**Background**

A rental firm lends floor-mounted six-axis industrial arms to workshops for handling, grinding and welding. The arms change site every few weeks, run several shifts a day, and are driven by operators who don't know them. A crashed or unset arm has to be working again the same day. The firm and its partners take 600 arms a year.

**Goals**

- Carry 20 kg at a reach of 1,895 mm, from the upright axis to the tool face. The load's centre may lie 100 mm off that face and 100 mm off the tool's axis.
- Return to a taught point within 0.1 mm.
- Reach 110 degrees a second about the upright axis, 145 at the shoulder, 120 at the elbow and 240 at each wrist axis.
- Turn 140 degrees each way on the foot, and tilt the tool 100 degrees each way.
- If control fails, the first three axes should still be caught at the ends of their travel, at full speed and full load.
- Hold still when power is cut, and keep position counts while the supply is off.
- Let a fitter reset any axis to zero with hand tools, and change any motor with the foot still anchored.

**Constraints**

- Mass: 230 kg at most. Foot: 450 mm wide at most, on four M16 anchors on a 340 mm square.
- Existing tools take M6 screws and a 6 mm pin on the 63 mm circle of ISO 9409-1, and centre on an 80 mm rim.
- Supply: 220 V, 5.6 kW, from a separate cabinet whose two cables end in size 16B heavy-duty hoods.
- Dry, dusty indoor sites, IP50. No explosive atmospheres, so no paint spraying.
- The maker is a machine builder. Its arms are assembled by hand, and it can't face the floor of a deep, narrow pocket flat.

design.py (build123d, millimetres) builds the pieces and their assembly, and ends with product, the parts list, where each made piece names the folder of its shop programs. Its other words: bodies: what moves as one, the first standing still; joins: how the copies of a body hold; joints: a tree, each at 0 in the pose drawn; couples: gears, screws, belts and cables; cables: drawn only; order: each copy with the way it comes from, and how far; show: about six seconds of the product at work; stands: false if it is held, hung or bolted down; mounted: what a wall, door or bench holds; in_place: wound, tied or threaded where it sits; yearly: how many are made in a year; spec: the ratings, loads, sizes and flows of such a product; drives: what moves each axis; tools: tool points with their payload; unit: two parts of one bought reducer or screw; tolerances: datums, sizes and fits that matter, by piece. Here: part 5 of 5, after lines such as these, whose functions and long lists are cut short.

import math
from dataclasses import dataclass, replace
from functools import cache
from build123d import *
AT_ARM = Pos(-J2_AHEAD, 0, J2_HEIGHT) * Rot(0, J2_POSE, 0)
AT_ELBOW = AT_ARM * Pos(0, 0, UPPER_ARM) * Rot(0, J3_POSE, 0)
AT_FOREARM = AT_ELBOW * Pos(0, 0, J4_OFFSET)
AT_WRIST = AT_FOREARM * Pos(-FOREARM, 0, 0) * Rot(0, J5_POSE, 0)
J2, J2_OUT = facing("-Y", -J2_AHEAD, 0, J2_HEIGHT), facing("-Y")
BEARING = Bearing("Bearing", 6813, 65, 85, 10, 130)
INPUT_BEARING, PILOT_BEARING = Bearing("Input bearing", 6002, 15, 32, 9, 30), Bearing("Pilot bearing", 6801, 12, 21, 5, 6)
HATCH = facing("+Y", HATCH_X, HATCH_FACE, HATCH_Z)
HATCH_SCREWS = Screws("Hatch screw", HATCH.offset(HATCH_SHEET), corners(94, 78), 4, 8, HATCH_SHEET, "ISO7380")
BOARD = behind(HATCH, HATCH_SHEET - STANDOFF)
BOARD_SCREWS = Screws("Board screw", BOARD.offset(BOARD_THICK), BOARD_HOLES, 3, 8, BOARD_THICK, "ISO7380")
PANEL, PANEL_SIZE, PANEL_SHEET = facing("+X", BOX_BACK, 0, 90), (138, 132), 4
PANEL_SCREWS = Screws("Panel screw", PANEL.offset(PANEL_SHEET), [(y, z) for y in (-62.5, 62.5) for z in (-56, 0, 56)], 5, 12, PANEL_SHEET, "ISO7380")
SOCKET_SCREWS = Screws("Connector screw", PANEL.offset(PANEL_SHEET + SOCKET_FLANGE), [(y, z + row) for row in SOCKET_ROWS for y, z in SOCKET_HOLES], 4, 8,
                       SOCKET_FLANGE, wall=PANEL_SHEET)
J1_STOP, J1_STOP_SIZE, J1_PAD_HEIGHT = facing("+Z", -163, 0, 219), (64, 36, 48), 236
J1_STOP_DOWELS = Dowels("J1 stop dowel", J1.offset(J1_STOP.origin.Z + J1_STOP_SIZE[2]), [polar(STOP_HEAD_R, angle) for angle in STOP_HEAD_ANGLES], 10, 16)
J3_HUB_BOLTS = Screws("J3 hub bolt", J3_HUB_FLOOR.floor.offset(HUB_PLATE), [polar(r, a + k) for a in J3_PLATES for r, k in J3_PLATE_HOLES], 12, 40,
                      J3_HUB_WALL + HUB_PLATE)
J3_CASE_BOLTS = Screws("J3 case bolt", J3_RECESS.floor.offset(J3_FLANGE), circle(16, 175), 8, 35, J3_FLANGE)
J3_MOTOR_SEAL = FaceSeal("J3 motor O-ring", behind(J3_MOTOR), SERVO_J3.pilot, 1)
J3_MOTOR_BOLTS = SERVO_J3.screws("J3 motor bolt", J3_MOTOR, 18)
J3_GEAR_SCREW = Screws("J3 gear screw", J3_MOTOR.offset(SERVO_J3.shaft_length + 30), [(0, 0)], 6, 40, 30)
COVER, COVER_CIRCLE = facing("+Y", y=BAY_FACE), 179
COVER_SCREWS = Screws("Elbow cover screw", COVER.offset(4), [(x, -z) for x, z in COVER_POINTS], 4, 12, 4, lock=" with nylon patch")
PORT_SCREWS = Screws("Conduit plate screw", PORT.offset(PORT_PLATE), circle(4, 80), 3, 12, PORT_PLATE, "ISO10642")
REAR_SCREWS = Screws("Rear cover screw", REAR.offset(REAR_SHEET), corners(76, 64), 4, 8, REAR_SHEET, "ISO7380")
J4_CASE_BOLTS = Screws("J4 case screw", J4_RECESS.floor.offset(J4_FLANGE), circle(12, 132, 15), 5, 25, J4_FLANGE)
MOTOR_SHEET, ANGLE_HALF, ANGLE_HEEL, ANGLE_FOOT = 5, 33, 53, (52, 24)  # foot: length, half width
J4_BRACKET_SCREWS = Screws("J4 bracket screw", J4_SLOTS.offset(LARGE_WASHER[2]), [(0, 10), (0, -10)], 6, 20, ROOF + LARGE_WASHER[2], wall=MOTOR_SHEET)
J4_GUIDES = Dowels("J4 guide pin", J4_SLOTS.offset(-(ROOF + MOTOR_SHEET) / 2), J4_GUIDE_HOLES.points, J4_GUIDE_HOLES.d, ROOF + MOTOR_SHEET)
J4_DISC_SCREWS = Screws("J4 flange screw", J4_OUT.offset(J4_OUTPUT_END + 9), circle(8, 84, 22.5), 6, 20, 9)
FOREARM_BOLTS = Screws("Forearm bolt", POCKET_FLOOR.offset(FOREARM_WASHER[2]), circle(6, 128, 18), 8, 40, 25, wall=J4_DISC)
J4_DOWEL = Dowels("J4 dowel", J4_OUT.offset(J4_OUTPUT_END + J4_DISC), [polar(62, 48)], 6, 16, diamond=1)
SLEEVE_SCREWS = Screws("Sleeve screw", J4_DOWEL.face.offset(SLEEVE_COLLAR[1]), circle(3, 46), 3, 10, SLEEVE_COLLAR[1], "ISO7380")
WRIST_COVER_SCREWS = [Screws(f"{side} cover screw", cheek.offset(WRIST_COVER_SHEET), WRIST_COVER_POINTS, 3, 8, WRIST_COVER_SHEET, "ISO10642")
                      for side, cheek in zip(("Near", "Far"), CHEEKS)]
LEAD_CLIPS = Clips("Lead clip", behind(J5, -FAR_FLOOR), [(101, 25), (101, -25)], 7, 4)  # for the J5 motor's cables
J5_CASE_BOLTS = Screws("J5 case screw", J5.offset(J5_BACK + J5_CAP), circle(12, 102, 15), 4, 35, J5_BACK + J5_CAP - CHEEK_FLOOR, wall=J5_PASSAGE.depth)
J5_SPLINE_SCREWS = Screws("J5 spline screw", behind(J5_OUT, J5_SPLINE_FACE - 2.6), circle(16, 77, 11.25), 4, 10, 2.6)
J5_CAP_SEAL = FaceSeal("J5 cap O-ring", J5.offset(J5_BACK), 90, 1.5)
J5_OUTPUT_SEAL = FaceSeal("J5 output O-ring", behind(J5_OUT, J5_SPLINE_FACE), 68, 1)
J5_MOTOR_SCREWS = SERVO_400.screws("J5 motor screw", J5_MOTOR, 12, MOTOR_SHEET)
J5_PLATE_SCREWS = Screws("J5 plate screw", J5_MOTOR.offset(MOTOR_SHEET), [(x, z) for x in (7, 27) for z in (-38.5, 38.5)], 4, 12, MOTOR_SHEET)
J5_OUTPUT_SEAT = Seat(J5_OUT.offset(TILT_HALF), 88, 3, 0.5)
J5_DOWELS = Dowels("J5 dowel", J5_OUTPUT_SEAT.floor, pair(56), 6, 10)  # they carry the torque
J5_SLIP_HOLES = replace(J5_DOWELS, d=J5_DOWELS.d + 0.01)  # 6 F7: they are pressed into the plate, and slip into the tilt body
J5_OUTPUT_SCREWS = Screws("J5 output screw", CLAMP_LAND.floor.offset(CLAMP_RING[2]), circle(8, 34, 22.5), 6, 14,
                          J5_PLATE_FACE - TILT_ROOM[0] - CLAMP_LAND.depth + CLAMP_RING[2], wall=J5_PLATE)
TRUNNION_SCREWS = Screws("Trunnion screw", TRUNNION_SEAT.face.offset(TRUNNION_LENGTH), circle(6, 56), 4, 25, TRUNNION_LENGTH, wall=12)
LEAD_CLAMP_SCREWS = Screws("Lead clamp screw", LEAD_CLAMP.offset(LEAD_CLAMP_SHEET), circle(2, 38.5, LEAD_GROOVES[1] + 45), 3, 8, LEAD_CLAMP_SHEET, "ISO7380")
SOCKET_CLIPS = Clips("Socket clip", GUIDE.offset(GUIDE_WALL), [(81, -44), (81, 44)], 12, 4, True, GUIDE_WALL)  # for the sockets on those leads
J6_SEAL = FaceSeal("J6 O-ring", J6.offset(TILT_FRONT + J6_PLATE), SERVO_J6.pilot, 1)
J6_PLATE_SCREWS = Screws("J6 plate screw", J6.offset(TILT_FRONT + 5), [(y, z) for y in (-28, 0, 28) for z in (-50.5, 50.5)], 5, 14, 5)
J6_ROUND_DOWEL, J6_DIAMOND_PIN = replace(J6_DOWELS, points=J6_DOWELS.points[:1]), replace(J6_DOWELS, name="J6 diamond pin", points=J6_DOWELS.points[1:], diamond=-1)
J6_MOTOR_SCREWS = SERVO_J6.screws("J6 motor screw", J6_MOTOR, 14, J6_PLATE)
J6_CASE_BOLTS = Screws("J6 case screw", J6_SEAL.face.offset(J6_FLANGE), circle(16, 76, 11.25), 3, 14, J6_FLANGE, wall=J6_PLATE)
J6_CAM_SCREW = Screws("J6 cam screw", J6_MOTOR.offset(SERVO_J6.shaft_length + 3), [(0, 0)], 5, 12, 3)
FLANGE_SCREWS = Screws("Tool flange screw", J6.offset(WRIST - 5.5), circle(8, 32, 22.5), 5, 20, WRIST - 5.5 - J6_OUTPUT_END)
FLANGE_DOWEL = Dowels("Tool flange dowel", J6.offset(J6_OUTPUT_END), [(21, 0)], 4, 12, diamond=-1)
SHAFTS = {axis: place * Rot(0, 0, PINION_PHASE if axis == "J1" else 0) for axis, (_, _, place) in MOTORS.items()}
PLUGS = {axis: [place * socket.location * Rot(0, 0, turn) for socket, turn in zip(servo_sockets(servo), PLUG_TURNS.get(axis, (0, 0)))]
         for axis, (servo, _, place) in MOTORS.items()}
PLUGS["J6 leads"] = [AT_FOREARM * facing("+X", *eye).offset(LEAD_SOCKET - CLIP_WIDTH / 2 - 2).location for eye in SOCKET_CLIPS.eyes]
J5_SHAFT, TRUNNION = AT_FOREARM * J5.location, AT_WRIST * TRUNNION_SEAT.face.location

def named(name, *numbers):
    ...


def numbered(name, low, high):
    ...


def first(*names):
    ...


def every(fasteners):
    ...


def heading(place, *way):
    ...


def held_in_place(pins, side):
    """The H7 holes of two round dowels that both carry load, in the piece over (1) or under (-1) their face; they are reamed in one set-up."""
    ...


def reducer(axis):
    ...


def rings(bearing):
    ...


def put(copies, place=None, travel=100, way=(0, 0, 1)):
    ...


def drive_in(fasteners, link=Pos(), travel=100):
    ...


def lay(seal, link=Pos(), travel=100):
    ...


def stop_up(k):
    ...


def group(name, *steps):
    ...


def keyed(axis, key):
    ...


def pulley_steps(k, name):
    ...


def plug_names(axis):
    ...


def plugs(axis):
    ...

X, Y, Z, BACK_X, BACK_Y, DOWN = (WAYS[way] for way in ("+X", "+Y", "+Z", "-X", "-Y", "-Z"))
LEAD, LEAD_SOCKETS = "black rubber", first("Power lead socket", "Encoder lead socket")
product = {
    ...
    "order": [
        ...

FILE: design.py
        group("elbow", put("Elbow housing-1"), put("@J3 reducer", J2, 150), drive_in(J3_CASE_BOLTS, AT_ELBOW), stop_up(4), lay(J3_MOTOR_SEAL, AT_ELBOW, 150),
              put("@J3 motor", COVER, 250), drive_in(J3_MOTOR_BOLTS, AT_ELBOW, 200), drive_in(J3_GEAR_SCREW, AT_ELBOW),
              drive_in(J4_GUIDES, AT_ELBOW), {"put": ["@J4 motor"], "path": [heading(AT_ELBOW, 0, 0, -MOTOR_SHEET - 0.5), [0, 200, 0]]},
              put(named("Large washer", 1, 2), AT_ELBOW), drive_in(J4_BRACKET_SCREWS, AT_ELBOW),
              {"put": ["J4 belt-1"], "in_place": "wound"}, put("@J4 reducer", AT_ELBOW, 150, BACK_X), drive_in(J4_CASE_BOLTS, AT_ELBOW),
              *plugs("J3"), put("J4 flange-1", AT_ELBOW, way=BACK_X), drive_in(J4_DISC_SCREWS, AT_FOREARM),
              put("Cable sleeve-1", AT_ELBOW, 150, BACK_X), drive_in(SLEEVE_SCREWS, AT_FOREARM), drive_in(J4_DOWEL, AT_FOREARM)),
        put("@elbow", COVER, 250), put(numbered("J3 hub plate", 1, 3), J2, 120), drive_in(J3_HUB_BOLTS, AT_ARM, 120),
        put(named("Grease plug", 1, 2), J2, 150),
        group("J5 shaft", put("J5 input shaft-1"), put(rings(INPUT_BEARING), J2), put(named("Short key", 1, 2), J5_SHAFT, 30, X)),
        group("J5 reducer", put(reducer("J5")), put("@J5 shaft", J2), put(rings(PILOT_BEARING), COVER), lay(J5_OUTPUT_SEAL, AT_WRIST),
              put("J5 output plate-1", COVER), drive_in(J5_SPLINE_SCREWS, AT_WRIST), put(every(J5_DOWELS), COVER), lay(J5_CAP_SEAL, AT_FOREARM),
              put("J5 input cap-1", J2), *pulley_steps(4, "J5 input pulley")),
        group("J5 motor", *keyed("J5", "Small key-2"), put("J5 motor plate-1", J2), drive_in(J5_MOTOR_SCREWS, AT_FOREARM, 150), *pulley_steps(3, "J5 motor pulley")),
        group("J6 drive", *keyed("J6", "Small key-3"), put("J6 motor O-ring-1", SHAFTS["J6"]), put("J6 plate-1", SHAFTS["J6"]),
              drive_in(J6_MOTOR_SCREWS, AT_WRIST, 120), put(every(J6_ROUND_DOWEL) + every(J6_DIAMOND_PIN), SHAFTS["J6"], 130, DOWN),
              lay(J6_SEAL, AT_WRIST), put(reducer("J6"), SHAFTS["J6"]), drive_in(J6_CASE_BOLTS, AT_WRIST), drive_in(J6_CAM_SCREW, AT_WRIST), stop_up(5)),
        group("tool flange", put("Tool flange-1"), put(every(FLANGE_DOWEL), SHAFTS["J6"], 50, DOWN)),
        group("trunnion", put("Trunnion-1"), put(rings(BEARING), J2)),
        *(group(socket, put(socket), put(clip, place, 60, DOWN)) for socket, clip, place in zip(LEAD_SOCKETS, every(SOCKET_CLIPS), PLUGS["J6 leads"])),
        *(group(bolt, put(bolt), put(f"Forearm washer-{k}", AT_FOREARM, 60, X)) for k, bolt in enumerate(every(FOREARM_BOLTS), 1)),
        group("wrist", put("Forearm-1"), put("Tilt body-1", AT_FOREARM, 200, BACK_X), put("@J5 reducer", J2), drive_in(J5_CASE_BOLTS, AT_FOREARM),
              put("Clamp ring-1", COVER, 150), drive_in(J5_OUTPUT_SCREWS, AT_WRIST, 150),
              put("@J6 drive", SHAFTS["J6"], 150), drive_in(J6_PLATE_SCREWS, AT_WRIST), put("@tool flange", SHAFTS["J6"]), drive_in(FLANGE_SCREWS, AT_WRIST),
              put(plug_names("J6"), COVER), put("@trunnion", COVER), drive_in(TRUNNION_SCREWS, AT_WRIST),
              put("@J5 motor", J2, 200), {"put": ["J5 belt-1"], "in_place": "wound"}, drive_in(J5_PLATE_SCREWS, AT_FOREARM),
              {"put": plug_names("J5"), "path": [heading(AT_FOREARM, -12, 0, 0), [0, 60, 0]]}, put(every(LEAD_CLIPS), COVER), drive_in(LEAD_CLIPS.screws, AT_FOREARM),
              put("Cable guide-1", COVER), put("Lead clamp-1", COVER), drive_in(LEAD_CLAMP_SCREWS, AT_WRIST),
              *(put(f"@{socket}", COVER) for socket in LEAD_SOCKETS), drive_in(SOCKET_CLIPS.screws, AT_FOREARM),
              {"put": plug_names("J6 leads"), "path": [heading(AT_FOREARM, 12, 0, 0), [0, 60, 0]]}),
        put("@wrist", AT_FOREARM, 100, BACK_X),
        *({"put": [f"@{bolt}"], "path": [heading(AT_FOREARM, -90, 0, 0), heading(AT_FOREARM * FOREARM_BOLTS.seat.location, *point, 0)]}
          for bolt, point in zip(every(FOREARM_BOLTS), FOREARM_BOLTS.points)),
        put("@conduit plate", J2, 200), drive_in(PORT_SCREWS, AT_ELBOW), put("Rear cover-1", AT_ELBOW, 150, X), drive_in(REAR_SCREWS, AT_ELBOW),
        put("Elbow cover-1", COVER), drive_in(COVER_SCREWS, AT_ELBOW),
        put("Wrist cover-1", J2), drive_in(WRIST_COVER_SCREWS[0], AT_FOREARM), put("Wrist cover-2", COVER), drive_in(WRIST_COVER_SCREWS[1], AT_FOREARM),
        group("panel", put("Connector plate-1"), put(first("Heavy connector", "Signal connector"), PANEL), drive_in(SOCKET_SCREWS)),
        put("@panel", PANEL), drive_in(PANEL_SCREWS),
        group("hatch", put("Battery hatch-1"), put(numbered("Standoff", 1, 4), HATCH, 30), put("Battery board-1", BOARD), drive_in(BOARD_SCREWS)),
        put("@hatch", HATCH, 150), drive_in(HATCH_SCREWS)],
    "show": [
        {"move": {"J1": -60, "J2": -70, "J3": 15, "J5": -40}, "seconds": 1.4},
        {"move": {"J2": -30, "J3": 25, "J6": 180}, "seconds": 0.8},
        {"move": {"J1": 100, "J4": 90, "J5": 50}, "seconds": 1.6},
        {"move": {"J2": -75, "J3": 20, "J4": 0, "J5": -40, "J6": -180}, "seconds": 1.2},
        {"move": {"J1": 0, "J2": 0, "J3": 0, "J5": 0, "J6": 0}, "seconds": 1.4}],
    "tolerances": {"Turret": held_in_place(J1_STOP_DOWELS, 1), "J1 stop": held_in_place(J1_STOP_DOWELS.seen_from(J1_STOP), -1),
                   "Tilt body": held_in_place(J5_SLIP_HOLES, -1), "J5 output plate": held_in_place(J5_DOWELS.seen_from(J5_OUTPUT_SEAT.floor), 1)},
    "stands": False,  # it is anchored to the floor, and works inside a fence
    "mounted": ["Base-1"],
    "spec": {"grams": 230000, "volts": 220, "watts": 5600, "ip": 50, "mates": [["Tool flange-1", "PCD 63"]]},
}
